Subject: Voltage stabiliser for rural houses

We fit out houses at the end of long rural lines, where the mains wanders all day and lamps, pumps and boilers suffer for it. We need a wall-mounted automatic voltage stabiliser that serves a whole single-phase house. We expect to take 3,000 a year.

The service is 220 V, 50 Hz, with a 50 A main. From 160 to 250 V in, the house should see 220 V within 1.5%, from no load to 50 A. When the mains is low we accept less power, since the line gives no more than 50 A. A jump in the mains should be put right within 40 ms. Expect some 50 corrections an hour, day and night, for ten years, with no upkeep of whatever does the correcting. A broken neutral can put 400 V on the line; the unit must then cut the house off and survive. Prospective fault current is 5 kA.

It hangs in a hallway at up to 40 °C, on 6 mm screws in the wall, to IP20. Keep it within 600 mm high, 330 mm wide and 190 mm deep, and under 30 kg, so that two people can hang it. Losses at full load should stay under 300 W. Boxed, it travels by ordinary carrier and must stand knocks of 10 g.

The supply and house cables, each 3 x 10 mm² with a 16 mm sheath, come up the wall from below. Our fitter should connect them with the unit already hung, without exposing the electronics. From the front, the householder must be able to read the voltages, switch the unit off, and select the plain mains instead.

**Design reasoning**

**What the voltage swing demands**

Fifty corrections an hour for ten years is 4.4 million. Power relays last around a hundred thousand operations at full load, so they can't do the stepping. A motor-driven brush on a variable transformer would have to cross about a third of its track in 40 ms to follow a 30 V dip, start and stop included, and its brush wears. Thyristors have no contact to wear and can change over at a current zero. I accept their voltage drop and the heat that comes with it.

At 160 V the line gives 50 A x 160 V = 8 kVA. An isolating transformer would have to transform all of it. An autotransformer transforms only the difference: 8 x (1 - 160/226) = 2.3 kVA, with 6 V allowed for drops. Scaled from a toroid of about 15 kg, the isolating type would weigh nearly 40 kg and break the mass limit alone.

**Thirty-six ratios from twelve switches**

With one row of twelve thyristor pairs, the span from 0.88 to 1.41 falls into steps of 4% at best, or ±2%. That misses 1.5%. The same twelve pairs in two rows of six, one choosing the input tap and one the output tap, give 36 ratios. Input taps at 153 to 249 turns and output taps at 212 to 230 span 0.85 to 1.50 in steps of at most 1.8%, or ±0.9%. The price is a second thyristor drop in the current path.

**A toroid that lies against the wall**

The core is a ring of grain-oriented strip, 200 x 120 x 80 mm. At 1 V a turn its 3,200 mm² section sees 1/(4.44 x 50 x 0.0032) = 1.41 T, a little more once the gaps between strips are counted. Standing on the shelf with its axis upright, the wound ring would need 228 mm of depth against the 190 allowed. With its axis square to the wall, it ends about 121 mm from the outside of the back.

The windings are aluminium. The tapped turns use two 3.55 mm wires, 19.8 mm², so 50 A gives 2.5 A/mm². Copper of equal resistance would weigh about 5.4 kg instead of 2.7, and that would use up most of the mass margin.

A centre bolt and disc would press on the winding's front face, where thirteen leads come out. I stand the ring on a moulded PA6-GF30 seat with a tube through its eye instead, and pot it in polyurethane. The resin laps over both rounded edges of the eye and sets into twelve countersunk holes in the seat, so the ring is held by form as well as by bond. Six M6 studs hold the seat to the back.

**Moving 220 W out of a hallway box**

I estimate about 100 W in the thyristors (1.15 V x (50 + 35) A), 90 W in the windings and 30 W elsewhere. A closed case with 0.3 m² of front and sides at 8 W/m²K would rise by 90 K. Forced air at a 10 K rise needs 220/(1.15 x 1,005 x 10) = 0.019 m³/s, or 69 m³/h. Two 100 mm fans under the top plate draw it upward. Wall rails hold the back 14 mm off the wall, and 121 slots in the back, about 7,800 mm², let the air in.

The thyristors sit low, in the coolest air, on both sides of a level stem on the heat sink. An extrusion would have its fins parallel to that stem, across the rising air. A gravity die casting in A356 can have pins. It asks for draft on them and for risers over the thick stem, and its thyristor seats are milled. Silicone pads 0.3 mm thick insulate the tabs, so the sink can be earthed.

**50 A on a circuit board**

Along a whole row of thyristors, board copper alone is too thin for 50 A. Each row has a tinned copper bar of 8 x 2.5 mm, at 2.5 A/mm², and a stamped fork joins each pair to its tap terminal. A choke in the line and another in the output slow the rise of current through the thyristors. Seven long winding leads are tied to a laminate bar, and a polycarbonate shield keeps the cover's slack leads off the mains side.

**Wiring from below, reading from the front**

The terminals hang on a bracket sloping at 40° over an opening in the bottom shelf, so the fitter sees both mouths and screws from below. A hatch with four screws covers the opening. Its grommets sit in open slots, so it comes off with the cables connected. A brass bar joins both cables' earth cores.

The breaker stands on a bridge over the terminals, with its lever in a pocket of the ABS bezel. Above it are three keys and a display.

**Sheet, dies and moulds at 3,000 a year**

Chassis (1.5 mm) and cover (0.8 mm) are DC01, laser-cut, bent and powder-coated; large dies aren't justified at this volume. Small repeated pieces are: 24,000 cover lugs, 12,000 bezel clamps and 36,000 tap forks a year are stamped. Seat, posts, thyristor comb and bezel are moulded. Breaker, fans, thyristors, relays, display, terminal strips and fasteners are bought.

**Order of assembly**

1. Press the nuts and studs into the chassis, weld on top plate, bracket and rails, and coat.
2. Fit the fans, then the potted transformer.
3. Fit earth bar, terminal strips, bridge, breaker and chokes.
4. Build heat sink, thyristors and board on the bench, soldering the thyristors only once they are clamped. Fit this module under the transformer's leads.
5. Connect the leads; fit lead bar and shield.
6. Plug in the finished cover, close it, and fit the hatch.

**Check against the brief**

- Size: met as drawn, 535 x 300 x 170 mm against 600 x 330 x 190; the breaker lever reaches 173 mm in mid-swing.
- Mass: not shown yet. The rated 27 kg, which is the sum of pieces and leads, is 3 kg under the limit. But it rests on rough densities and leaves out the fuse, changeover switch and release called for below. They must be added to the sum, and the first unit must be weighed.
- 220 V within 1.5%: the taps allow ±0.9%. To be tested with the firmware.
- 40 ms: one mains cycle, 20 ms, is intended. To be tested.
- 4.4 million corrections: no contact moves in a step, so none wears. The life of the thyristors under repeated heating, and of the fans that cool them, is to be tested. Ten years are up to 87,600 h for a fan; the maker's rated life in this warm air must cover that, or another fan be chosen.
- 400 V on the line: relays cut the house off, and the parts left across the input are chosen for 440 V. The relays themselves are rated 277 V: except on plain mains, they are to open after the thyristors block, but their maker must confirm them for 400 V, or they must be changed. To be tested.
- 5 kA: missed. The 6 kA breaker breaks the fault, but it is the only short-circuit device in the 50 A path, and a dead short may destroy the thyristors that conduct. A fast semiconductor fuse must go in series with them, chosen to let through less I²t at 5 kA than they bear; its type, its heat and the room for it have to be worked out. Neither this fuse nor the change to the plain-mains selection below is in the model that follows yet, and both hold up its release.
- Losses: about 220 W estimated. To be tested.
- 40 °C air: I estimate junctions at 131 °C, on 150 °C parts. To be tested.
- 10 g knocks: to be tested.
- IP20: met; the vents are at most 5 mm wide, and the probe is 12.5 mm.
- Wall screws and cables: met, with 6.5 mm keyhole slots for the 6 mm screws, clips for 16 mm sheaths, 8.5 mm terminal bores and wiring through the hatch while the cover stays closed.
- Front controls: missed as to plain mains. Lever, keys and display are there; reading and selecting are to be tested with the firmware. But the plain-mains relay needs the unit's own 12 V supply, so it can't help if that supply fails. A hand-operated 50 A changeover switch on the front must replace it, with an overvoltage release on the breaker so that 400 V is cut off on plain mains too. The room for both beside the breaker has to be worked out.

Two service weaknesses remain. Six cover screws face the wall and need a short 2 mm key on a hung unit. Removing the switch module means cutting and renewing cable ties.

design.py (build123d, millimetres) builds the pieces and their assembly, and ends with product, the parts list, where each made piece names the folder of its shop programs. Its other words: bodies: what moves as one, the first standing still; joins: how the copies of a body hold; joints: a tree, each at 0 in the pose drawn; holds_by: the pair that keeps a setting, or hand, or load; flexible: thin and springy; stops: copies that meet at the end of a range; order: each copy with the way it comes from, and how far; show: about six seconds of the product at work; stands: false if it is held, hung or bolted down; mounted: what a wall, door or bench holds; in_place: wound, tied or threaded where it sits; yearly: how many are made in a year; spec: the ratings, loads, sizes and flows of such a product; drives: what moves each axis; tools: tool points with their payload; harnesses: wires and cables with their ends, holds and runs, cut to length. Part 1 of 4:

FILE: design.py
"""Wall-mounted thyristor voltage stabiliser: 220 V, 50 A, 11 kVA, 36 steps."""

import math

from build123d import *


# Case. y = 0 is the outside of the back, z = 0 the cover's lower edge.
WIDTH = 300
HEIGHT = 535
DEPTH = 170
SHEET = 1.5  # chassis, rails, lugs, hatch and breaker bridge
BEND_R = 1.5
BLANK_R = 2  # corners of the blanks
EDGE_BREAK = 0.2  # brushed off the cut edges of chassis, top plate and cover
CLEAR_M3, CLEAR_M4, CLEAR_M5 = 3.4, 4.5, 5.5
WIDE_M3, WIDE_M4 = 4, 5  # where bends, welds or mouldings place the screw
CLINCH = {3: (4.2, 6.3, 1.5), 4: (5.4, 7.9, 2), 5: (6.4, 8.7, 2)}  # self-clinching nuts: shank, body, height
NUTS = {2.5: (5, 2), 3: (5.5, 2.4), 5: (8, 4.7), 6: (10, 4.8)}  # ISO 4032, M6 DIN 1587: across flats, height

# Cover
COVER_T = 0.8
COVER_R = 1
COVER_H = 533
FRONT_Y = -153
BOW_R, BOW_ANGLE = 750, 9
CREASE_R, CREASE_ANGLE, CREASE_FLAT = 11, 38, 4
FACET_ANGLE = 17
CORNER_R = CREASE_R  # two strokes of the same punch
LAND = 1  # flat between bow and crease, and between the strokes of a corner
RETURN_Y, RETURN_L, WING_ANGLE = -21, 15, 45
RETURN_SCREW = 9  # from the cover's rear corner
RETURN_SCREW_Z = (40, 266.5, 493)
PANEL_CUT, PANEL_CUT_R = (112, 152), 1
SIDE_LUG_Y, FRONT_LUG_X = -69, 89
LUG_W, LUG_LEG, LUG_HOLE, LUG_R = 14, 16.5, 9.5, 1
LUG_BOSS_D, LUG_BOSS_H = 7.5, 1.5  # an embossed seat, whose flanks lead the lug in between shelf and top plate
BOND_Y, BOND_Z = -119, 120  # the cover's earth stud
TAB_W, TAB_T, TAB_FOOT_D, TAB_KNEE, TAB_L, TAB_ANGLE = 6.3, 0.8, 8, 5, 12, 30  # that stud is a flat tab to DIN 46244
RECEPTACLE, RECEPTACLE_BARREL, RECEPTACLE_GRIP = (8, 7.6, 3), (5.5, 10), 0.08

# Chassis
SHELF_GAP = 0.3
SHELF_Z = 5  # underside of the bottom shelf
PLATE_Z = 530.5  # upper face of the top plate
LEDGE_W, LEDGE_L = 240, 16  # the top plate is welded on this flange
LEDGE_OPEN = 1  # degrees: folded so much short, the plate stands 1.2 over the cover's side lugs and 2.4 over its front ones until screwed down
RELIEF = BEND_R + SHEET + 1  # wings and shelf end so far from the bends between them
WING_SHORT = 2.5  # from a wing's edge to the cover's rear corner
VENT, VENT_PITCH, VENT_COLUMNS = (14, 5), 20, 11
VENT_ROW_PITCH, VENT_FIELDS = 9, ((94, 3), (140, 8))  # lowest row and rows, under and behind the heat sink
VENT_ROWS = [z + k * VENT_ROW_PITCH for z, count in VENT_FIELDS for k in range(count)]
SHELF_VENT, SHELF_VENT_AT, SHELF_VENT_PITCH, SHELF_VENT_GRID = (9, 4.5), (103, -19), (13, 10), (5, 2)
OPENING, OPENING_R = (120, 113), 3  # from the back forward, under the terminals' mouths and both rows of their screws
HATCH, HATCH_R, HATCH_SCREWS = (144, 119), 4, (133, 80)
HATCH_NECK = 22  # the grommets sit in open slots, so the hatch comes off the connected cables
GROMMET_D, GROMMET_BORE, GROMMET_LIP_D, GROMMET_LIP, GROMMET_SKIN = 25, 19, 31, 2, 0.8
EARTH_STUD, EARTH_Z = (5, 16), 17  # the case's own earth stud is on the back, under the earth bar
BOND_AT = (122, -116)  # studs of the leads to sink and cover
RAIL_L, RAIL_CROWN, RAIL_FLANGE, RAIL_H = 210, 34, 12, 14  # wall rails
RAIL_Z = (60, 495)
KEYHOLE_PITCH, KEYHOLE_D, KEYHOLE_SLOT, KEYHOLE_RISE = 180, 13, 6.5, 10  # for 6 mm wall screws

# Fans and grilles
FAN_X, FAN_Y = 68, -72
FAN_S, FAN_T, FAN_P, FAN_HOLE, FAN_FL = 100, 25, 91.5, 4.3, 4
FAN_BORE, FAN_HUB, FAN_BLADES, FAN_ARM, FAN_RPM = 96, 40, 7, 3, 2400
DOME_D, DOME_FLAT_D, DOME_FOOT_R = 108, 74, 6
DOME_H = HEIGHT - PLATE_Z
GRILLE = ((16, 26.5, 35, 25, 3.5), (24, 41, 49, 13, 4.5))  # slots: count, from radius, to radius, sweep, width

# Front panel. Its pieces are drawn with y up from the cover's lower edge and z out of the cover's crown.
BEZEL_W, BEZEL_H, BEZEL_R, BEZEL_T, BEZEL_AT, BEZEL_EDGE_R = 120, 160, 4, 3, 103, 1.2
WALL, DRAFT, ROOT_R = 2.5, 1, 0.8
GROOVES, GROOVE_W, GROOVE_R = (88, 112), 1.3, 0.3
WINDOW, WINDOW_AT = (72, 40), 140.5  # the display's viewing area
RECESS, RECESS_R = (94, 44.5), 0.4
PANE, PANE_T, PANE_SEAT, PANE_R = (79, 42.5), 2, -0.8, 1
WINDOW_BACK, WINDOW_PAD, KEY_PAD = -2, (88, 46), (97, 15)
LOCATOR, LOCATOR_H, LOCATOR_PLAY = (60, 1.5), 4, 0.6  # ribs that set the bezel in the cover
KEY_AT, KEY_H, KEY_PITCH, KEY_SLANT = 100, 12, 31, 3
KEY_WEB, KEY_PLAY, KEY_PROUD, KEY_WALL, KEY_EDGE_R = 1.2, 0.3, 0.3, 1.7, 0.4
KEY_SEAT, KEY_FLANGE, KEY_TRAVEL = -3, 1.2, 0.3
KEY_FLOAT = 0.6  # from flange to bezel, so that the bezel never holds a switch down
KEY_BACK = KEY_SEAT - KEY_FLOAT - KEY_FLANGE
KEY_SOCKET, KEY_SOCKET_PLAY, KEY_RIB, KEY_PRESS = 2.5, 0.1, 0.8, 0.2  # four ribs are crushed on the switch's head
KEY_FACE, KEY_STEM, KEY_STEM_CORE, KEY_ROOT_R = 1.8, 6.1, 3.3, 0.35
SWITCH_X = (-27, 0, 27)
LENS_X, LENS_W, LENS_WALL, LENS_PLAY = 43.5, 7, 1.4, 0.1
POCKET_AT, POCKET_W, POCKET_H, POCKET_FLAT, POCKET_FLOOR = 60, 106, 36, 36, -8
NOSE_CUT = (46, 18.8)  # DIN 43880 cover window for one pole
NOSE_LEAD, NOSE_LEAD_ANGLE = 2, 40  # a funnel behind it finds the breaker's nose as the cover goes on
BOSS_X, BOSS_D, BOSS_PILOT, BOSS_ROOT_R = 52, 6, 2.4, 0.6
CLAMP_AT, CLAMP_SEAT, CLAMP_T, CLAMP_W, CLAMP_HEEL, CLAMP_REACH = (32, 172), -9, 0.5, 10, 4.5, 16  # leaf springs
CLAMP_R, CLAMP_PRELOAD = 3, 0.45  # the cover bends each leaf back so far, for 12 N
DISPLAY_BOSS_AT, DISPLAY_SEAT = (87, 152), -16.5
DISPLAY_BOARD, DISPLAY_BOARD_AT = (112, 96), 130
DISPLAY_PLUG_AT, DISPLAY_HOLE, LCD_HOLE = 128, 3.2, 2.7
PCB, PCB_R = 1.6, 2
LCD, LCD_HOLES, LCD_FRAME = (93, 70), (88, 65), (83, 50, 7.6)  # 128 x 64 module
HEADER_PITCH, HEADER_HOLE, TACT_HOLE = 2.54, 1, 1.3
LCD_SPACER, LCD_PINS, LCD_FIRST_PIN = 5, 20, -40
LCD_PIN_X = LCD_FIRST_PIN + (LCD_PINS - 1) * HEADER_PITCH / 2
LCD_HEADER = (50.6, 2.4, 2.5)
LCD_FRAME_T, LCD_STRIP, LCD_STRIP_PITCH = 0.5, (78, 2.4, 4.3), 45
TACT_W, TACT_BODY, TACT_RIM, TACT_H, TACT_BUTTON, TACT_HEAD = 12, 3.5, 4.3, 7.3, 6.8, 3.8
TACT_PINS = [(x, y) for x in (-6.25, 6.25) for y in (-2.5, 2.5)]

# Breaker: DIN 43880 modular device on an IEC 60715 rail, 35 x 7.5
DIN_W, DIN_H, DIN_T, DIN_TROUGH, DIN_L = 35, 7.5, 1, 27, 46
DIN_SLOT, DIN_SLOT_PITCH = (15, 5.3), 25
DIN_SCREWS = DIN_SLOT_PITCH + DIN_SLOT[0] - DIN_SLOT[1]  # two M5 in the far ends of the slots locate the rail
POLE_W, BREAKER_L, BREAKER_NOSE, BREAKER_SHOULDER, BREAKER_D, BREAKER_FOOT = 17.8, 85, 45, 44, 68, 5.5
BREAKER_MOUTH, MOUTH_W, MOUTH_DEEP = 24, 9, 12  # terminals: from the rail, across, deep
WELL_AT, WELL_D, WELL_DEEP = 8, 7, 6  # their screws
LEVER_X, LEVER_SUNK, LEVER_L, LEVER_SWING = 11, 5, 12, 70
LEVER_DRUM, LEVER_NECK, LEVER_NECK_W, LEVER_PRONG, LEVER_GRIP = 6.5, 5, 12, 4, 8
END_STOP = (44, 6, 26)  # one each side of the breaker
DIN_AT = POCKET_AT + POLE_W / 2 + END_STOP[1] - DIN_L / 2  # the upper stop is set flush with the rail's end
BRIDGE_W, BRIDGE_DEEP, BRIDGE_FOOT = 118, 71, 20  # carries the rail over the terminals
BRIDGE_WINDOW, BRIDGE_WINDOW_AT = (19, 31), (-4, 37)  # a screwdriver passes from the hatch to the terminals' inner screws
BRIDGE_STUD, BRIDGE_STUD_PITCH = (5, 12), (BRIDGE_W + BRIDGE_FOOT + 2, 32)

# Terminals, from the left: line and neutral in, the earth bar, neutral and line out
BRACKET_W, BRACKET_T, BRACKET_KNEE, BRACKET_SLOPE, BRACKET_L, BRACKET_FOOT = 110, 2, 60, 40, 52, 24
STRIP_X, STRIP_AT, STRIP_PITCH, STRIP_W, STRIP_H, STRIP_BODY = 38, 36, 19, 36, 27, 15  # a two-pole strip for each cable
STRIP_TUBE, STRIP_BORE, STRIP_SCREWS = 12, 8.5, 18
STRIP_AXIS, STRIP_SHROUD = STRIP_BODY / 2, 4
LINE_IN, NEUTRAL_IN, NEUTRAL_OUT, LINE_OUT = range(4)
EARTH_BAR, EARTH_BAR_AT, EARTH_AXIS = (40, 20, 16), -5, 5.75  # joins both cables' earth cores; its ends keep the strips from turning
EARTH_WAYS = ((-14.5, STRIP_BORE), (0, 6.5), (14.5, STRIP_BORE))  # place and bore; the middle way takes the lead to the case
EARTH_CLAMP_Y, EARTH_CLAMP_L = -STRIP_SCREWS / 2 - EARTH_BAR_AT, 16  # M6, in line with the strips' outer screws
EARTH_FIXING = (13.5, 5.5)  # two M4: apart, and from the bar's middle
FERRULE_D, FERRULE_L = 4.9, 12  # DIN 46228-1, 10 mm2
P_CLIP_D, P_CLIP_W, P_CLIP_T, P_CLIP_BEND, P_CLIP_HOLE, P_CLIP_HX, P_CLIP_END = 16, 9, 0.8, 1.5, 4.3, 16, 21  # steel bands that grip the cables' sheaths
P_CLIP_LINER, P_CLIP_WIDE, P_CLIP_RUN, P_CLIP_ARC = 1.5, 11.4, 7, 294  # rubber: thick, wide, straight, angle
P_CLIP_Z, P_CLIP_LEGS = 15.5, 1.8
CABLE_X, CABLE_Y = 31, -(SHEET + P_CLIP_T + P_CLIP_LINER + P_CLIP_D / 2)  # the installer's 3 x 10 mm2 cables rise along the back, each midway under its three mouths
CT, CT_AT, CT_AXIS, CT_BORE, CT_FOOT, CT_SCREWS = (14, 24, 27), (0, -128), 14.5, 10, (40, 10, 2.5), 30  # current transformer, on the shelf

# Autotransformer: 1 V a turn at 1.45 T. Drawn with z out of the back's inner face
TOROID_Z = 372
CORE_OD, CORE_ID, CORE_H = 200, 120, 80
CORE_BOARD, CORE_CAP, CORE_CAP_R = 0.8, 3, 3.5  # pressboard on its sides and faces; the wire bends over the rounded edges
COMMON_OD, COMMON_ID, COMMON_H, COMMON_R = 210, 103, 97, 8  # neutral to the lowest tap, one wire
WINDING_OD, WINDING_ID, WINDING_H, WINDING_R = 226, 80, 114, 18  # the tapped series turns, two wires in hand
WIRE_D = 3.55  # enamel, tapes and varnish of class F
END_GAP, END_GAP_H, END_ANGLE, END_STAGGER, SEAM = 7, 70, 195, 5, 0.3  # between a winding's first and last turn
TAP_EXIT_R, TAP_FIRST, TAP_PITCH, TAP_LEAN = 76, 222, 7.5, 50  # the leads slant out of the winding's front face, side by side in the order of their terminals
BARRIER, TAPE = 0.4, 1  # between the two windings, and over all
WINDING_SENSOR_ANGLE, BEAD = -40, (14, 5, 3)  # the thermistor lies under the wrap, on the turns between the output taps
INPUT_TAPS = (153, 169, 186, 205, 226, 249)  # turns from neutral
OUTPUT_TAPS = (212, 215, 218, 222, 226, 230)
SEAT_D, SEAT_WALL, SEAT_RIM, SEAT_R, SEAT_EDGE_R = 241, 3, 24, 2, 1.5
SPIGOT_D, SPIGOT_H, SPIGOT_WALL = 72, 116, 4.4
SEAT_PITCH, SEAT_INNER_PITCH, SEAT_STUD, SLEEVE_D = 196, 38, (6, 16), 9  # four studs through the ears, two inside the spigot
EAR_D, EAR_H, EAR_ROOT_H, EAR_ANGLE, EAR_RIB = 15, 7, 18, 25, 2.5
ANCHORS, ANCHOR_AT, ANCHOR_D, ANCHOR_HEAD = 12, 46, 8, 11  # countersunk holes in the floor, in which the resin sets to rivets
SEAT_SPRUE, SEAT_SPRUE_HOLE = 6, 8  # the sprue is drilled out, so that no scar stands on the face that seats
POT_BELOW = 2  # the resin's level under rim and spigot
POT_UNDER = 13  # how far it runs in under the toroid's rounded edge
TOROID_MID = SEAT_WALL + TAPE + WINDING_H / 2

# Chokes
CHOKE_X, CHOKE_Y = 96.5, -60
CHOKE_GAP, CHOKE_GAP_H, CHOKE_FACING = 3, 19, (4, -12)  # the gap lies between a choke's two leads
CHOKE_CORE = (51, 32, 25)  # iron powder ring, size T200B
CHOKE_TURNS, CHOKE_WIRE_D, CHOKE_BUILD = 10, 3.55, 6  # sleeved 10 mm2 wire
CHOKE_OD, CHOKE_H = (size + 2 * CHOKE_BUILD for size in CHOKE_CORE[::2])
CHOKE_SPIGOT = (5.3, 19, 36)  # a nylon sleeve on the screw fills the winding's eye
DISC_D, DISC_T, DISC_FLAT, DISC_DISH = 50, 1.2, 15, 3  # toroid mounting disc
DISC_PAD_D, DISC_PAD_T, DISC_PAD_BORE = 60, 1.5, 26  # its rubber pads

# Heat sink. Drawn with x along it, y up from its middle and z forward from its rear face
SINK_Z, SINK_L, SINK_W = 170, 240, 130
SINK_EDGE, SINK_ROOT = 3.5, 8
RIB_PITCH, RIB_H, RIB_FOOT, RIB_TOP, RIB_FIRST, RIB_COUNT = 4, 1.5, 2.6, 1.2, 14, 13
STEM_T, STEM_H, STEM_BOSS_H, STEM_BOSS_D = 12, 36, 6.5, 6.5
STEM_TAPPED, STEM_DRILLED = 7.5, 10
STEM_FOOT, STEM_STOCK = 11, 1  # the seats are milled from this height up
PIN_D, PIN_L, PIN_FLARE, PIN_DRAFT, CAST_R = 6, 26, 1, 2, 1.5
PIN_PITCH, PIN_GRID = (11, 11.6), (21, 11)
POST_H, POST_D, POST_FOOT, POST_PILOT, POST_PITCH = 32, 8.5, (22, 18), 3.5, (220, 92)
POST_RIB, POST_TOP = 1.4, 12.5
POST_REACH, POST_TOE = 44, 7  # its foot runs out past the board's edge, to a screw that is driven from the front
STANDOFF, STANDOFF_PITCH = (3, 35, 6, 8), (POST_PITCH[0] / 2, 116)
BOARD_SEAT = STEM_H + STEM_BOSS_H
SINK_PAD_D, SINK_PAD_H = 11, BOARD_SEAT - STANDOFF[1]
PAD, PAD_T, PAD_AT, PAD_HOLE, PAD_R = (222, 27), 0.3, 25, 3.8, 1  # under each row of thyristors: silicone sheet on glass cloth, filled with boron nitride, 4 W/m K, 6 kV
STEM_BORE, STEM_MOUTH = 7, 8  # round each screw, and countersunk: 4 of creepage from a tab's 7.2 relief, through the pad's hole, to the stem
SCR, SCR_HOLE, SCR_LEAD, SCR_LEAD_PITCH, SCR_LEAD_UP = (15.9, 21, 5), 6.15, (1.4, 0.8), 5.45, 2.7  # TO-247, with its leads at their largest size
SCR_AT = 21.5  # the row of screws over the rear face
SCR_SLEEVE = (3.1, 3.5, 22)  # insulates the screw through both thyristors and the stem
COMB_T, COMB_TOOTH, COMB_DEEP, COMB_PLAY, COMB_R = 2, 1.8, 22, 0.2, 0.5  # holds the thyristors in line with the board's holes
COMB_PIN, COMB_EYE, COMB_BORE, COMB_H = 5.9, 6, 7.6, STEM_BOSS_H - 0.5  # its sprue scar clears the board
SENSOR_Y, SENSOR_PAD_H = 28, 9  # the thermistor lies midway along the rows
SINK_EARTH = (-70, -58)

# Main board. The upper row of channels is the output's, the lower the input's.
BOARD = (276, 160)
CHANNEL_PITCH, CHANNEL_FIRST = 36, -96
CHANNELS = [CHANNEL_FIRST + k * CHANNEL_PITCH for k in range(len(INPUT_TAPS))]
PAIR_X = (-CHANNEL_PITCH / 4, CHANNEL_PITCH / 4)  # the two antiparallel thyristors of a channel
SCR_X = [x + dx for x in CHANNELS for dx in PAIR_X]
SCR_Y, SCR_LEAD_HOLE = STEM_T / 2 + PAD_T + SCR_LEAD_UP, 2
STEM_SCREW_X = [CHANNEL_FIRST + (k - 0.5) * CHANNEL_PITCH for k in range(len(CHANNELS) + 1)]
ROW_MID = (CHANNELS[0] + CHANNELS[-1]) / 2
BAR, BAR_Y = (222, 8, 2.5), 18
FINGER_X, FINGER_W, FINGER_L, FINGER_R = (PAIR_X[0], PAIR_X[1] - SCR_LEAD_PITCH), 2.5, 3.5, 1.2  # from the bar to one anode and one cathode
FORK_X = (PAIR_X[0] - SCR_LEAD_PITCH, PAIR_X[1])  # behind the board, a fork joins the other anode and cathode to the tap's terminal
FORK_T, FORK_ARM, FORK_PRONG, FORK_HEAD, FORK_WINDOW, FORK_R = 1.5, 5, 3, 14, 9.4, 0.8
FORK_TIP, FORK_NECK, FORK_KNEE = 10.2, 14, 17
TAP_AT, GATE_AT, SNUBBER_AT = (-4.5, 35), (9.5, 42.5), (-15, 36)
INLET, OUTLET, NEUTRAL, WINDING_START = (-123, -21), (117, -40), (-65, -73), (-80, -67.5)
FILTER_X, RELAY_X = -126, 120
RIBBON_AT = (52, -66)
RIBBON = ("+5V", "+5V", "GND", "SELECT", "GND", "MOSI", "GND", "MISO", "GND", "SCK", "GND", "MAIN_RESET", "PANEL_RESET", "GND")  # from pin 1
FAN_PLUGS, SENSOR_PLUGS = [(112, 71), (123, 71)], [(100, 71), (122, 58), (-47, -65)]  # sensors: winding, sink, current
XH_PITCH, PH_PITCH = 2.5, 2  # JST XH for the fans' 12 V, JST PH for the sensors; the winding's has three poles, so the thermistors can't be swapped either
TAP_LUG = (10, 2, 7.5, 5.5, 24, 11)  # palm wide, thick; tube, bore; reach; barrel
POWER_LUG, SMALL_LUG = (9, 1.5, 6, 4.4, 27, 10), (9.5, 1.7, 5.5, 3.8, 18, 8)
LUG_EYE = 5.3
SHRINK_T, SHRINK_FROM, SHRINK_OVER = 0.5, 2, 3  # the sleeve on every live lug: wall, start behind the palm, lap on the lead
RISER = (LUG_EYE, 10, 10)  # lifts the first turn's lug over the gate transformers
INLET_TURN, OUTLET_TURN, NEUTRAL_TURN = -90, -75, -20  # the ways their lugs point
SHIELD, SHIELD_T, SHIELD_R = (268, 146), 1, 3  # from the board's lower edge up, between its live metal and the cover's slack leads
SHIELD_NOTCHES = ((0, 1, 204, 25), (13, -1, 134, 26))  # x, edge, wide, deep: for the lead bar's ties, and over the low-voltage plugs
LEAD_OUT = 1.4  # leads stand so far out of the solder side


def grid(dx, dy, nx=2, ny=2, at=(0, 0)):
    return [(at[0] + (i - (nx - 1) / 2) * dx, at[1] + (j - (ny - 1) / 2) * dy) for i in range(nx) for j in range(ny)]


def rows(dx, y, turn=0):
    """A place in each channel. A channel of the lower row is one of the upper row turned half round."""
    return [(x + side * dx, side * y, turn + 90 - 90 * side) for side in (1, -1) for x in CHANNELS]


def pins(d, points):
    return [(x, y, d) for x, y in points]


CHANGEOVER = [*grid(0, 4.5, 1, 3, (-11, 0)), *grid(4.5, 0, 3, 1, (-3, -13)), *grid(4.5, 0, 3, 1, (-3, 13))]  # make, common and break contact

# Leaded parts: body, leads (x, y, diameter) from pin 1, places on the main board (x, y, turn)
LEADED = {
    "terminal": ((10, 10, 10), pins(1.5, [at for at in grid(3.75, 3.75, 3, 3) if any(at)]), [*rows(*TAP_AT), *((*at, 0) for at in (INLET, OUTLET, NEUTRAL, WINDING_START))]),
    "gate transformer": ((14, 17, 16), pins(0.7, [*grid(10, 0, 2, 1, (0, 6)), *((x, -6) for x in (-5, -2.5, 2.5, 5))]), rows(*GATE_AT)),
    "snubber": ((13, 5, 11), pins(0.7, grid(10, 0, 2, 1)), rows(*SNUBBER_AT, 90)),
    "relay": ((28, 32, 28), [*pins(2, CHANGEOVER), *pins(1, grid(0, 10, 1, 2, (10, 0)))], [(RELAY_X, BAR_Y, 0), (RELAY_X, -BAR_Y, 0)]),
    "neutral relay": ((12, 24, 25), [*pins(1.3, grid(7, 0, 2, 1, (0, -7))), *pins(0.8, grid(7, 0, 2, 1, (0, 9)))], [(-93, -64, 0)]),
    "varistor": ((22, 9, 26), pins(1, grid(10, 0, 2, 1)), [(FILTER_X, -8.5, 0), (FILTER_X, 27.5, 0)]),
    "input capacitor": ((18, 9, 17), pins(0.9, grid(15, 0, 2, 1)), [(FILTER_X - 2, 6.5, 0)]),
    "filter capacitor": ((18, 9, 17), pins(0.9, grid(15, 0, 2, 1)), [(FILTER_X - 2, 17, 0)]),
    "inrush resistor": ((15, 5, 7), pins(0.8, grid(20, 0, 2, 1)), [(FILTER_X - 2.5, 58, 90)]),
    "supply transformer": ((20, 20, 18), pins(0.9, grid(10, 15)), [(-46, 68, -90)]),
    "reservoir": ((12.5, 12.5, 25), pins(0.9, grid(5, 0, 2, 1)), [(-111.5, 72.5, 0), (-89.5, 72.5, 0)]),
    "safety capacitor": ((11, 5, 12), pins(0.7, grid(10, 0, 2, 1)), [(-92.5, 57.8, -90)]),
    "smoothing": ((10, 10, 13), pins(0.7, grid(5, 0, 2, 1)), [(-19, 70, -90), (-7.5, 70, -90)]),
    "ribbon plug": ((26, 9, 13), pins(0.7, grid(HEADER_PITCH, HEADER_PITCH, len(RIBBON) // 2, 2)), [(*RIBBON_AT, 0)]),
    "lead plug": ((7.5, 6, 9), pins(0.7, grid(XH_PITCH, 0, 2, 1)), [(*at, 0) for at in FAN_PLUGS]),
    "winding sensor plug": ((7.9, 4.5, 8), pins(0.45, grid(PH_PITCH, 0, 3, 1)), [(*SENSOR_PLUGS[0], 0)]),
    "sensor plug": ((5.9, 4.5, 8), pins(0.45, grid(PH_PITCH, 0, 2, 1)), [(*at, 0) for at in SENSOR_PLUGS[1:]]),
}
LEAD_PLAY = 0.3
TERMINAL_H = LEADED["terminal"][0][2]

# Leads and what holds them
LINE_AMPS, COMMON_AMPS, PANEL_AMPS = 50, 17, 0.2  # the second in the common winding, and so in the board's neutral
TAP_D, POWER_D, SMALL_D, BOND_D = 7.6, 6.5, 5.5, 4.8  # over the insulation: 16, 10 and 6 mm2 in silicone, 6 mm2 in PVC
FAN_PAIR_D, FAN_LOOM_D, SENSOR_D = 2.8, 5, 2.3  # one fan's leads; both in their spiral wrap; a sensor's in their sleeve
RIBBON_W, RIBBON_T = 17.8, 0.95  # pitch 1.27, for IDC plugs to IEC 60603-13
RIBBON_OVER, RIBBON_DROP = 11.7, 11  # it leaves its plugs so high over the boards, and turns forward so far below the main one
TIE_SLOT, TIE_SLOT_R, TIE_HOLE, TIE_HOLE_PITCH = (3, 5), 0.8, 5, 9  # in lead bar and shield, for heat-stabilised ties 3.6 wide
MOUNT, MOUNT_H, TALL_MOUNT_H, MOUNT_BRIDGE, MOUNT_TUNNEL = (11, 9), 5.5, 11, (5, 1.5), (5, 2.5)  # tie mounts
TALL_MOUNT_THREAD = (3, 5.5)  # the tall ones hold the stiff line lead, and are screwed on
MOUNT_HOLE, ARROW_D, ARROW_L, ARROW_CHAMFER, ARROW_SLIT = 4.8, 4.6, 4, 1, 1.2  # the others push in by a split arrowhead, whose nose finds the hole
ARROW_BARB, ARROW_RAMP, ARROW_PLAY = 0.3, 1, 0.2
BACK_MOUNT_X, BACK_MOUNT_Z = (-40, 36, 112), 503  # the fans' leads cross over the transformer
WING_MOUNT_AT, WING_MOUNT_Z = 21, (450, 370, 290)  # and come down the right wing; the arrowheads clear the cover's return
CT_MOUNT_X, SENSOR_MOUNT_AT = 29, (-43, -139)  # on the shelf: the line lead each side of the current transformer, and that one's own leads
BRIDGE_MOUNT_AT = (5, 59)  # on the bridge's left leg, for the sink's earth lead
EDGE_STRIP_X, EDGE_STRIP_L, EDGE_STRIP_DEEP, EDGE_STRIP_T, EDGE_STRIP_GRIP = 39.5, 32, 5, 1.2, 0.1  # where the terminals' leads cross the bridge
LEAD_BAR, LEAD_BAR_AT, LEAD_BAR_EAR, LEAD_BAR_R = (232, 14, 3), 46, 12, 2  # holds the long tap leads apart, and off the bars and the upper row of lugs
LEAD_BAR_TIE, LEAD_BAR_STUD = 11.5, 8  # from slot to slot; the standoffs' studs locate bar and shield
LEAD_BAR_POST = STANDOFF[1] - LEAD_BAR[2]
SHIELD_TIE_AT = ((-64, -72), (93, -52))  # the current transformer's leads, and the cover's earth lead
RIBBON_CLAMP, RIBBON_CLAMP_X, RIBBON_CLAMP_PITCH, RIBBON_CLAMP_PLAY = (24, 10, 4), 26, 12, 0.4
SENSOR_LUG, SENSOR_TAPE_AT = (7, 1, 4, 2, 15, 7), 26  # the sink's thermistor; the winding's has its leads taped down so far from the bead
FAN_LEAD_AT, CT_LEAD_AT = 7, (-9, 9)  # where these units' own leads leave them
CHOKE_TAIL = (30, 55, 8)  # a choke's tails: degrees from the gap and from the axis, and the radius of the shoulder that they leave
BREAKER_CLAMP = (4, 0.6)  # a ferrule's tube starts so deep in the breaker's mouth, and is pressed so far toward the rail
TAP_HOLE = 8  # left round each lead as the wrap is wound
TAP_STRAIGHT, TAP_SHOULDER, TAP_KNEE = 10, 110, (17, 11)  # a tap lead turns so far from its root, on this radius, and so far over its lug or tie
POLE_BOW, LEAD_LEVEL = 20, 80  # the terminals' leads bow so far out of their clamps, and pass between board and bridge
NEUTRAL_LOOP, LINE_LOOP = -112, 64  # the neutral link turns back over the breaker; the line lead loops round to the breaker's right terminal
SLACK_X, SLACK_Y = -80, -130  # the ribbon lies in a loop on the shield, and lets the cover be drawn off before it is unplugged
BOND_LOOP_AT, BOND_LOOP_R = (98, 192), 29  # and so does the cover's earth lead

ON = (Align.CENTER, Align.CENTER, Align.MIN)
UNDER = (Align.CENTER, Align.CENTER, Align.MAX)
UP = (0, 0, 1)


def sin(angle):
    return math.sin(math.radians(angle))


def cos(angle):
    return math.cos(math.radians(angle))


def tan(angle):
    return math.tan(math.radians(angle))


def polar(radius, angle):
    return Vector(radius * cos(angle), radius * sin(angle))


def trail(start, heading, steps, left=0):
    """Edges beside a run of steps: a number is a straight, (radius, angle) a bend, positive to the left."""
    at, edges = Vector(start), []
    for step in steps:
        aside = at + polar(left, heading + 90)
        if isinstance(step, tuple):
            radius, angle = step
            centre = at + polar(math.copysign(radius, angle), heading + 90)
            edges.append(Edge.make_three_point_arc(*(centre + (aside - centre).rotate(Axis.Z, angle * f) for f in (0, 0.5, 1))))
            at, heading = centre + (at - centre).rotate(Axis.Z, angle), heading + angle
        else:
            edges.append(Edge.make_line(aside, aside + polar(step, heading)))
            at += polar(step, heading)
    return edges


def closed(edges):
    face = Face(Wire(edges))
    return face if face.normal_at().Z > 0 else -face


def sheet_section(start, heading, steps, thickness):
    """The section of a bent sheet that lies to the left of its run."""
    near, far = trail(start, heading, steps), trail(start, heading, steps, thickness)
    return closed([*near, Edge.make_line(near[-1] @ 1, far[-1] @ 1), *far, Edge.make_line(far[0] @ 0, near[0] @ 0)])


def folds(legs, angles, thickness=SHEET, radius=BEND_R):
    """Steps for legs that are measured to their sharp corners."""
    bends = [(radius + thickness * (angle > 0), angle) for angle in angles]
    back = [0, *(r * tan(abs(angle) / 2) for r, angle in bends), 0]
    flats = [leg - back[k] - back[k + 1] for k, leg in enumerate(legs)]
    return [step for pair in zip(flats, bends) for step in pair] + flats[-1:]


def hat_run(crown, flange, high):
    legs = (flange + SHEET, high - SHEET)
    return (-crown / 2 - flange, 0), 0, folds((*legs, crown - 2 * SHEET, *legs[::-1]), (90, -90, -90, 90)), SHEET


def cover_steps():
    """The outside of the cover's right half, from the crown to the edge of the return."""
    front = [(BOW_R, BOW_ANGLE), LAND, (CREASE_R, CREASE_ANGLE - BOW_ANGLE), CREASE_FLAT, (COVER_R, FACET_ANGLE - CREASE_ANGLE)]
    stroke = (CORNER_R, (90 - FACET_ANGLE) / 2)
    corner = [stroke, LAND, stroke]
    end = trail((0, FRONT_Y), 0, [*front, *corner])[-1] @ 1
    facet = (WIDTH / 2 - end.X) / cos(FACET_ANGLE)
    side = RETURN_Y - end.Y - facet * sin(FACET_ANGLE)
    return [*front, facet, *corner, *folds((side, RETURN_L), (WING_ANGLE,), COVER_T, COVER_R)]


WING_ROOT = WIDTH / 2 + RETURN_Y / tan(WING_ANGLE) - COVER_T / sin(WING_ANGLE)
WING_L = -RETURN_Y / sin(WING_ANGLE) + COVER_T / tan(WING_ANGLE) - WING_SHORT
SHELF_TOP = SHELF_Z + SHEET
PLATE_UNDER = PLATE_Z - SHEET
CLAMP_TOE = math.sqrt((BOW_R - COVER_T) ** 2 - (BOSS_X + CLAMP_REACH) ** 2) - BOW_R + CLAMP_PRELOAD  # as bent, before it bears on the cover

# Sections of the bent pieces: start, heading, steps, thickness
COVER_RUN = ((0, FRONT_Y), 0, cover_steps(), COVER_T)
LUG_RUN = ((LUG_LEG, 0), 180, folds((LUG_LEG, LUG_W), (90,), SHEET, LUG_R), SHEET)
SPINE_RUN = ((-LEDGE_L, SHELF_Z), 0, folds((LEDGE_L, PLATE_UNDER - SHELF_Z, LEDGE_L), (90, 90)), SHEET)
WINGS_RUN = (Vector(WING_ROOT, 0) + polar(WING_L, -WING_ANGLE), 180 - WING_ANGLE, folds((WING_L, 2 * WING_ROOT, WING_L), (WING_ANGLE, WING_ANGLE)), SHEET)
RAIL_RUN = hat_run(RAIL_CROWN, RAIL_FLANGE, RAIL_H)
BRACKET_CORNER = BRACKET_KNEE + BRACKET_T / cos(BRACKET_SLOPE)
BRACKET_RUN = ((-SHEET, BRACKET_CORNER - BRACKET_FOOT), 90, folds((BRACKET_FOOT, BRACKET_L), (90 - BRACKET_SLOPE,), BRACKET_T, BRACKET_T), BRACKET_T)
BRIDGE_RUN = hat_run(BRIDGE_W, BRIDGE_FOOT, BRIDGE_DEEP - SHEET)
CLAMP_RUN = ((-CLAMP_HEEL, -CLAMP_T), 0, folds((CLAMP_HEEL + CLAMP_REACH, CLAMP_TOE - CLAMP_SEAT + CLAMP_T), (90,), CLAMP_T, CLAMP_R), CLAMP_T)


def shelf_outline():
    """Top plate and bottom shelf follow the inside of the cover."""
    half = trail((0, FRONT_Y), 0, cover_steps()[:-3], COVER_T + SHELF_GAP)
    end, root = half[-1] @ 1, WING_ROOT - SHELF_GAP / sin(WING_ANGLE)
    corners = [end, (end.X, (root - end.X) * tan(WING_ANGLE)), (root, 0), (0, 0)]  # the returns bear on the wings only
    half += [Edge.make_line(a, b) for a, b in zip(corners, corners[1:])]
    return closed([*half, *(edge.mirror(Plane.YZ) for edge in half)])


# Places
def facing_front(x, y, z):
    return Location((x, y, z), (90, 0, 0))


def on_wing(side, along, z):
    """On the inside of a wing, so far from the cover's rear corner; z points into the case, y along the height."""
    inward = polar(1, 180 + WING_ANGLE)
    at = Vector(WIDTH / 2, RETURN_Y) + polar(along, 90 + WING_ANGLE) + inward * (COVER_T + SHEET)
    normal = Vector(side * inward.X, inward.Y)
    return Location(Plane((side * at.X, at.Y, z), Vector(UP).cross(normal), normal))


def on_stem(x, turn):
    """On the upper or, turned half round, the lower seat of the heat sink; z points out of it."""
    return SINK * Pos(x, 0, SCR_AT) * Rot(0, 0, turn) * Rot(-90, 0, 0) * Pos(0, 0, STEM_T / 2)


def each(base, points, z=0, then=Location()):
    return [base * Pos(x, y, z) * then for x, y in points]


def lifted(places, z, then=Location()):
    return [place * Pos(0, 0, z) * then for place in places]


def spot(place, x=0, y=0, z=0):
    return (place * Pos(x, y, z)).position


def barrel(lug, size, beyond=0):
    return spot(lug, size[4] + beyond, 0, size[2] / 2)


FLIP = Rot(180, 0, 0)
BACK = facing_front(0, -SHEET, 0)
SHELF = Pos(0, 0, SHELF_TOP)
HATCH_FACE = Pos(0, 0, SHELF_Z - SHEET)
PANEL = facing_front(0, FRONT_Y, 0)
TOROID = BACK * Pos(0, TOROID_Z)
SINK = BACK * Pos(0, SINK_Z, POST_H)
BOARD_FACE = SINK * Pos(0, 0, BOARD_SEAT + PCB)
SHIELD_SEAT = BOARD_FACE * Pos(0, 0, STANDOFF[1])
BRIDGE = BACK * Pos(0, DIN_AT) * Rot(0, 0, 90)
DIN_RAIL = facing_front(0, -BRIDGE_DEEP, DIN_AT)
BREAKER = facing_front(0, -BRIDGE_DEEP - DIN_H, POCKET_AT)
LEVER = BREAKER * Pos(LEVER_X, 0, BREAKER_D - LEVER_SUNK)
STRIP = Pos(0, -SHEET, BRACKET_KNEE) * Rot(180 - BRACKET_SLOPE, 0, 0) * Pos(0, STRIP_AT)
EARTH_SEAT = STRIP * Pos(0, EARTH_BAR_AT)
DISPLAY = PANEL * Pos(0, WINDOW_AT, DISPLAY_SEAT + LCD_SPACER + PCB)
BOND = Location(Plane((WIDTH / 2 - COVER_T, BOND_Y, BOND_Z), UP, (-1, 0, 0)))
SENSOR_HOLE = (ROW_MID, SENSOR_Y)
SINK_SENSOR = SINK * Pos(*SENSOR_HOLE, SENSOR_PAD_H)
WINDING_SENSOR = Rot(0, 0, WINDING_SENSOR_ANGLE) * Pos(WINDING_OD / 2 - BEAD[2], 0, TOROID_MID) * Rot(0, 90, 0) * Rot(0, 0, 180)
SENSOR_EXIT = WINDING_SENSOR * Pos(BEAD[0] / 3, 0, BEAD[2]) * Rot(0, TAP_LEAN, 0)

FAN_CENTRES = grid(2 * FAN_X, 0, 2, 1, (0, FAN_Y))
FAN_HOLES = [hole for centre in FAN_CENTRES for hole in grid(FAN_P, FAN_P, at=centre)]
KEYHOLES = grid(KEYHOLE_PITCH, 0, 2, 1, (0, -KEYHOLE_SLOT / 2))
HATCH_HOLES = grid(*HATCH_SCREWS, at=(0, -HATCH[1] / 2))
GROMMET_HOLES = grid(2 * CABLE_X, 0, 2, 1, (0, CABLE_Y))
P_CLIP_HOLES = grid(2 * (CABLE_X + P_CLIP_HX), 0, 2, 1, (0, P_CLIP_Z))
CT_HOLES = grid(CT_SCREWS, 0, 2, 1, CT_AT)
BOND_HOLES = grid(2 * BOND_AT[0], 0, 2, 1, (0, BOND_AT[1]))
CHOKE_CENTRES = grid(2 * CHOKE_X, 0, 2, 1, (0, CHOKE_Y))
BRIDGE_HOLES = grid(*BRIDGE_STUD_PITCH, at=(0, DIN_AT))
DIN_HOLES = grid(0, DIN_SCREWS, 1, 2)
STRIP_HOLES = grid(2 * STRIP_X, 0, 2, 1)
POLES = [pole for hole in STRIP_HOLES for pole in grid(STRIP_PITCH, 0, 2, 1, hole)]
BORE_FLOOR, SCREW_DOWN = STRIP_AXIS - STRIP_BORE / 2, math.sqrt(STRIP_BORE ** 2 - 6 ** 2) / 2
POLE_TIPS = [  # the inner screws bear on the ferrules; the installer's are run down into the empty bores
    *each(STRIP * Pos(0, STRIP_SCREWS / 2), POLES, BORE_FLOOR + FERRULE_D),
    *each(STRIP * Pos(0, -STRIP_SCREWS / 2), POLES, STRIP_AXIS - SCREW_DOWN)]
FERRULES = each(STRIP * Pos(0, STRIP_W / 2 - STRIP_SHROUD), POLES, BORE_FLOOR + FERRULE_D / 2, Rot(-90, 0, 0))
EARTH_BAR_HOLES = grid(EARTH_FIXING[0], 0, 2, 1, (0, EARTH_FIXING[1]))
EARTH_FLOOR = EARTH_AXIS - EARTH_WAYS[1][1] / 2
EARTH_CLAMPS = [EARTH_SEAT * Pos(x, EARTH_CLAMP_Y, EARTH_CLAMP_L + (EARTH_AXIS - SCREW_DOWN if x else EARTH_FLOOR + FERRULE_D)) for x, _ in EARTH_WAYS]
EARTH_END = EARTH_SEAT * Pos(0, -EARTH_BAR[1] / 2, EARTH_FLOOR + FERRULE_D / 2) * Rot(90, 0, 0)
SEAT_BOSSES = grid(0, SEAT_INNER_PITCH, 1, 2)
SEAT_HOLES = [*grid(SEAT_PITCH, SEAT_PITCH), *SEAT_BOSSES]
POST_HOLES = grid(*POST_PITCH)
FOOT_HOLES = grid(POST_PITCH[0], POST_PITCH[1] + 2 * POST_REACH, at=(0, SINK_Z))
STANDOFF_HOLES = grid(*STANDOFF_PITCH, 3, 2)
SHIELD_HOLES = [hole for hole in STANDOFF_HOLES if hole[0]]
LEAD_BAR_HOLES = [hole for hole in STANDOFF_HOLES if hole[1] > 0]
SHIELD_SCREWS = [hole for hole in SHIELD_HOLES if hole not in LEAD_BAR_HOLES]
RIBBON_CLAMP_AT = (RIBBON_CLAMP_X, DISPLAY_PLUG_AT - SINK_Z)
BACK_MOUNT_HOLES = [(x, BACK_MOUNT_Z) for x in BACK_MOUNT_X]
CT_MOUNT_HOLES = grid(2 * CT_MOUNT_X, 0, 2, 1, CT_AT)
STEM_HOLES = [(x, 0) for x in STEM_SCREW_X]

BOARD_SCREWS = [*STEM_HOLES, *(hole for hole in STANDOFF_HOLES if hole not in SHIELD_SCREWS + LEAD_BAR_HOLES)]
CLAMP_BOSSES = [(side * BOSS_X, y) for side in (-1, 1) for y in CLAMP_AT]
DISPLAY_BOSSES = [(side * BOSS_X, y) for side in (-1, 1) for y in DISPLAY_BOSS_AT]
LCD_PIN_ROW = grid(HEADER_PITCH, 0, LCD_PINS, 1, (LCD_PIN_X, LCD_HOLES[1] / 2))
SWITCHES = [(x, KEY_AT) for x in SWITCH_X]

WING_HOLES = [on_wing(side, RETURN_SCREW, z) for side in (-1, 1) for z in RETURN_SCREW_Z]
BACK_MOUNTS = each(BACK, BACK_MOUNT_HOLES, 0, Rot(0, 0, -90))  # the leads run along y of each mount
WING_MOUNTS = [on_wing(1, WING_MOUNT_AT, z) * Rot(0, 0, 180) for z in WING_MOUNT_Z]
CT_MOUNTS = each(SHELF, CT_MOUNT_HOLES, 0, Rot(0, 0, -90))
SENSOR_MOUNT = SHELF * Pos(SENSOR_MOUNT_AT) * Rot(0, 0, 90)
BRIDGE_MOUNT = Pos(BRIDGE_MOUNT_AT[0], BRIDGE_W / 2, BRIDGE_MOUNT_AT[1]) * Rot(-90, 0, 180)
MOUNTS = [*BACK_MOUNTS, *WING_MOUNTS, SENSOR_MOUNT, BRIDGE * BRIDGE_MOUNT]
EDGE_STRIPS = each(Pos(0, SHEET / 2 - BRIDGE_DEEP), grid(2 * EDGE_STRIP_X, 0, 2, 1), DIN_AT + DIN_L / 2)
LEAD_BAR_SEAT = BOARD_FACE * Pos(0, 0, LEAD_BAR_POST)
LEAD_BAR_NUTS = [SHIELD_SEAT * Pos(*hole, SHIELD_T * (hole in SHIELD_HOLES)) for hole in LEAD_BAR_HOLES]
RIBBON_CLAMP_SEAT = SHIELD_SEAT * Pos(*RIBBON_CLAMP_AT, SHIELD_T) * Rot(0, 0, 90)
LUG_SPOTS = [  # on the cover's inside, x pointing inward
    *(Pos(side * (WIDTH / 2 - COVER_T), SIDE_LUG_Y) * Rot(0, 0, 90 + side * 90) for side in (-1, 1)),
    *(Pos(0, FRONT_Y + BOW_R) * Rot(0, 0, 90 + side * math.degrees(math.asin(FRONT_LUG_X / BOW_R)))
      * Pos(-math.sqrt((BOW_R - COVER_T) ** 2 - (LUG_W / 2) ** 2), 0) for side in (-1, 1)),
]
COVER_LUGS = [*lifted(LUG_SPOTS, PLATE_UNDER - LUG_BOSS_H), *lifted(LUG_SPOTS, SHELF_TOP + LUG_BOSS_H, FLIP)]
COVER_SCREWS = [*lifted(LUG_SPOTS, PLATE_Z, Pos(LUG_HOLE, 0)), *lifted(LUG_SPOTS, SHELF_Z, Pos(LUG_HOLE, 0) * FLIP)]
LUG_HOLES = [(spot * Pos(LUG_HOLE, 0)).position for spot in LUG_SPOTS]
BRACKET_NUTS = lifted([*each(STRIP, STRIP_HOLES), *each(EARTH_SEAT, EARTH_BAR_HOLES)], -BRACKET_T, FLIP)
P_CLIPS = [BACK * Pos(x, z) * Rot(0, 0, 180 * (x < 0)) * Pos(-P_CLIP_HX, 0) for x, z in P_CLIP_HOLES]
END_STOPS = each(BREAKER, grid(0, POLE_W + END_STOP[1], 1, 2))
POSTS = [SINK * Pos(x, y, -POST_H) * Rot(0, 0, math.copysign(90, y)) for x, y in POST_HOLES]
LCD_STRIPS = each(DISPLAY, grid(0, LCD_STRIP_PITCH, 1, 2))
LCD_SPACERS = [place for k in (1, 2) for place in each(DISPLAY, grid(*LCD_HOLES), -k * (PCB + LCD_SPACER))]  # the rear ones lift the nuts clear of the pins
FANS = each(Location(), FAN_CENTRES, PLATE_UNDER, FLIP)
CHOKES = [SHELF * Pos(x, y, DISC_PAD_T + CHOKE_H / 2) * Rot(0, 0, turn) for (x, y), turn in zip(CHOKE_CENTRES, CHOKE_FACING)]
CHOKE_PADS = [place for z in (0, DISC_PAD_T + CHOKE_H) for place in each(SHELF, CHOKE_CENTRES, z)]
CHOKE_DISCS = each(SHELF, CHOKE_CENTRES, CHOKE_H + 2 * DISC_PAD_T - DISC_DISH)
EARTH_STUDS = [BACK * Pos(0, EARTH_Z) * Rot(0, 0, 90), *(SHELF * Pos(x, y) * Rot(0, 0, 180 * (x > 0)) for x, y in BOND_HOLES)]
PADS = [on_stem(ROW_MID, turn) for turn in (0, 180)]
UPPER_SCRS, LOWER_SCRS = (lifted([on_stem(x, turn) for x in SCR_X], PAD_T) for turn in (0, 180))
ON_BOARD = {name: [BOARD_FACE * Pos(x, y) * Rot(0, 0, turn) for x, y, turn in places] for name, (_, _, places) in LEADED.items()}
BARS = [BOARD_FACE * Pos(ROW_MID, 0) * Rot(0, 0, turn) * Pos(0, BAR_Y) for turn in (0, 180)]
FINGERS = [x + dx - ROW_MID for x in CHANNELS for dx in FINGER_X]
FORKS = [SINK * Pos(x, y, BOARD_SEAT - FORK_T) * Rot(0, 0, turn) for x, y, turn in rows(0, 0)]
RISER_SEAT = BOARD_FACE * Pos(*WINDING_START, TERMINAL_H)
TAP_LUGS = lifted([*each(BOARD_FACE, [place[:2] for place in rows(*TAP_AT)], TERMINAL_H), RISER_SEAT * Pos(0, 0, RISER[2])], 0, Rot(0, 0, 90))
LINE_LUGS = [BOARD_FACE * Pos(*at, TERMINAL_H) * Rot(0, 0, turn) for at, turn in ((INLET, INLET_TURN), (OUTLET, OUTLET_TURN))]
NEUTRAL_LUG = BOARD_FACE * Pos(*NEUTRAL, TERMINAL_H) * Rot(0, 0, NEUTRAL_TURN)


def tap_exit(lug):
    """On the winding's front face; z points out of it, forward and outward."""
    rank = sum(other.position.X < lug.position.X for other in TAP_LUGS)
    return Rot(0, 0, TAP_FIRST + rank * TAP_PITCH) * Pos(TAP_EXIT_R, 0, TOROID_MID + WINDING_H / 2) * Rot(0, TAP_LEAN, 0)


TAP_EXITS = [tap_exit(lug) for lug in TAP_LUGS]
FIRST_TURN_SUNK = (WINDING_H - COMMON_H) / 2 / cos(TAP_LEAN)  # the common winding's lead comes up through the barrier and between the series turns
LEAD_BAR_TIES = [(x, LEAD_BAR_AT) for x, y, *_ in (*rows(*TAP_AT), WINDING_START) if y < 0]


# Case
def cut_edges(sheet, thickness):
    """The sharp edges along a sheet's outline and slots. Round holes lie under their fasteners."""
    normals = {}
    for face in sheet.faces():
        for edge in face.edges():
            normals.setdefault(edge, []).append(face.normal_at(edge @ 0.5))
    return [edge for edge, ways in normals.items() if ways[0].get_angle(ways[-1]) > 45 and not edge.is_closed and abs(edge.length - thickness) > 0.01]


def make_cover():
    with BuildPart() as cover:
        extrude(sheet_section(*COVER_RUN), COVER_H)
        fillet(cover.faces().sort_by(Axis.Y)[-1].edges().sort_by(SortBy.LENGTH)[:2], BLANK_R)
        mirror(about=Plane.YZ)
        chamfer(cut_edges(cover, COVER_T), EDGE_BREAK)
        with BuildSketch(Plane(PANEL)):
            with Locations((0, BEZEL_AT)):
                RectangleRounded(*PANEL_CUT, PANEL_CUT_R)
        extrude(amount=10, both=True, mode=Mode.SUBTRACT)
        with Locations(*WING_HOLES):
            Cylinder(WIDE_M3 / 2, 10, mode=Mode.SUBTRACT)
    return cover.part


def make_cover_lug():
    with BuildPart() as lug:
        with BuildSketch(Plane.XZ):
            add(sheet_section(*LUG_RUN))
        extrude(amount=LUG_W / 2, both=True)
        for z, mode in ((0, Mode.ADD), (-SHEET, Mode.SUBTRACT)):  # the embossed seat and its hollow
            with Locations((LUG_HOLE, 0, z)):
                Cone(LUG_BOSS_D / 2 + LUG_BOSS_H, LUG_BOSS_D / 2, LUG_BOSS_H, align=ON, mode=mode)
        with Locations((LUG_HOLE, 0)):
            Hole(CLINCH[3][0] / 2)
    return lug.part


def folded_chassis():
    with BuildPart() as chassis:
        with BuildSketch(Plane.YZ):
            add(sheet_section(*SPINE_RUN))
        extrude(amount=LEDGE_W / 2, both=True)
        fillet(chassis.edges().filter_by(Axis.Z).group_by(Axis.Z)[-1], BLANK_R)
        with BuildSketch(Plane.XY.offset(SHELF_Z + RELIEF)):  # back and wings
            add(sheet_section(*WINGS_RUN))
        extrude(amount=PLATE_UNDER - SHELF_Z - 2 * RELIEF)
        tips = chassis.faces().sort_by(Axis.X)
        fillet([edge for tip in (tips[0], tips[-1]) for edge in tip.edges().sort_by(SortBy.LENGTH)[:2]], BLANK_R)
        with BuildSketch(Plane.XY.offset(SHELF_Z)):  # bottom shelf
            add(shelf_outline())
            Rectangle(WIDTH, 2 * RELIEF, mode=Mode.SUBTRACT)
        extrude(amount=SHEET)
        with BuildSketch(Plane.XY.offset(SHELF_Z)):  # the opening runs through the bend
            RectangleRounded(OPENING[0], 2 * OPENING[1], OPENING_R)
        extrude(amount=RELIEF, mode=Mode.SUBTRACT)
        with BuildSketch(Plane.XY.offset(SHELF_Z)):
            with Locations(*grid(2 * SHELF_VENT_AT[0], 0, 2, 1, (0, SHELF_VENT_AT[1]))):
                with GridLocations(*SHELF_VENT_PITCH, *SHELF_VENT_GRID):
                    SlotOverall(*SHELF_VENT)
            for points, d in ((LUG_HOLES, WIDE_M3), (HATCH_HOLES, CLINCH[3][0]), ([*CT_HOLES, *CT_MOUNT_HOLES], CLEAR_M3), (CHOKE_CENTRES, CLEAR_M5),
                              (BOND_HOLES, EARTH_STUD[0]), ([SENSOR_MOUNT_AT], MOUNT_HOLE)):
                with Locations(*points):
                    Circle(d / 2)
        extrude(amount=SHEET, mode=Mode.SUBTRACT)
        with BuildSketch(Plane.XZ):
            with Locations(*[(0, z) for z in VENT_ROWS]):
                with GridLocations(VENT_PITCH, 0, VENT_COLUMNS, 1):
                    SlotOverall(*VENT)
            for z, points, d in ((TOROID_Z, SEAT_HOLES, SEAT_STUD[0]), (0, FOOT_HOLES + P_CLIP_HOLES, CLINCH[4][0]),
                                 (0, BRIDGE_HOLES, BRIDGE_STUD[0]), (EARTH_Z, [(0, 0)], EARTH_STUD[0]), (0, BACK_MOUNT_HOLES, MOUNT_HOLE)):
                with Locations(*[(x, y + z) for x, y in points]):
                    Circle(d / 2)
        extrude(amount=SHEET, mode=Mode.SUBTRACT)
        for places, d in ((WING_HOLES, CLINCH[3][0]), (WING_MOUNTS, MOUNT_HOLE)):
            with Locations(*places):
                Cylinder(d / 2, 4 * SHEET, mode=Mode.SUBTRACT)
    return chassis.part


def make_chassis():
    with BuildPart() as chassis:
        add(folded_chassis())
        chamfer(cut_edges(chassis, SHEET), EDGE_BREAK)
    return chassis.part


def dome_steps():
    """The upper face of a grille, from its axis out to the flat of the plate."""
    run = (DOME_D - DOME_FLAT_D) / 2
    angle = 2 * math.degrees(math.atan(DOME_H / run))
    return [DOME_FLAT_D / 2, (run / sin(angle) - DOME_FOOT_R, -angle), (DOME_FOOT_R, angle)]


def grille_slots():
    return [(polar(inner, 360 * k / count), polar(outer, 360 * k / count + sweep), width) for count, inner, outer, sweep, width in GRILLE for k in range(count)]


def make_top_plate():
    with BuildPart() as dome:
        with BuildSketch(Plane.XZ):
            add(sheet_section((0, SHEET + DOME_H), 0, dome_steps(), -SHEET))
        revolve(axis=Axis.Z)
        with BuildSketch():
            for start, end, width in grille_slots():
                SlotCenterPoint((start + end) / 2, end, width)
        extrude(amount=2 * DOME_H, both=True, mode=Mode.SUBTRACT)
        chamfer(cut_edges(dome, SHEET), EDGE_BREAK)
    with BuildPart() as plate:
        with BuildSketch():
            add(shelf_outline())
            for points, d in ((FAN_CENTRES, DOME_D), (FAN_HOLES, CLEAR_M5), (LUG_HOLES, WIDE_M3)):
                with Locations(*points):
                    Circle(d / 2, mode=Mode.SUBTRACT)
        extrude(amount=SHEET)
        chamfer(cut_edges(plate, SHEET), EDGE_BREAK)
        with Locations(*FAN_CENTRES):
            add(dome.part)
    return plate.part


def make_wall_rail():
    with BuildPart() as rail:
        with BuildSketch(Plane.YZ):
            add(sheet_section(*RAIL_RUN))
        extrude(amount=RAIL_L / 2, both=True)
        corners = rail.edges().filter_by(Axis.Z).group_by(Axis.Y)
        fillet(corners[0] + corners[-1], BLANK_R)
        with BuildSketch(Plane.XY.offset(RAIL_H - SHEET)):
            with Locations(*KEYHOLES):
                Circle(KEYHOLE_D / 2)
                with Locations((0, KEYHOLE_RISE / 2)):
                    SlotCenterToCenter(KEYHOLE_RISE, KEYHOLE_SLOT, rotation=90)
        extrude(amount=SHEET, mode=Mode.SUBTRACT)
    return rail.part


def make_hatch():
    with BuildPart() as hatch:
        with BuildSketch() as blank:
            RectangleRounded(*HATCH, HATCH_R, align=(Align.CENTER, Align.MAX))
            with Locations(*GROMMET_HOLES):
                Circle(GROMMET_D / 2, mode=Mode.SUBTRACT)
                Rectangle(HATCH_NECK, GROMMET_D, align=(Align.CENTER, Align.MIN), mode=Mode.SUBTRACT)
            fillet([corner for corner in blank.vertices() if math.isclose(abs(abs(corner.X) - CABLE_X), HATCH_NECK / 2)], BLANK_R)
            with Locations(*HATCH_HOLES):
                Circle(CLEAR_M3 / 2, mode=Mode.SUBTRACT)
        extrude(amount=SHEET)
    return hatch.part


def make_terminal_bracket():
    with BuildPart() as bracket:
        with BuildSketch(Plane.YZ):
            add(sheet_section(*BRACKET_RUN))
        extrude(amount=BRACKET_W / 2, both=True)
        corners = bracket.edges().filter_by(lambda edge: math.isclose(edge.length, BRACKET_T))
        fillet(corners, BLANK_R)
        with Locations(*BRACKET_NUTS):
            Cylinder(CLINCH[4][0] / 2, 3 * BRACKET_T, mode=Mode.SUBTRACT)
    return bracket.part
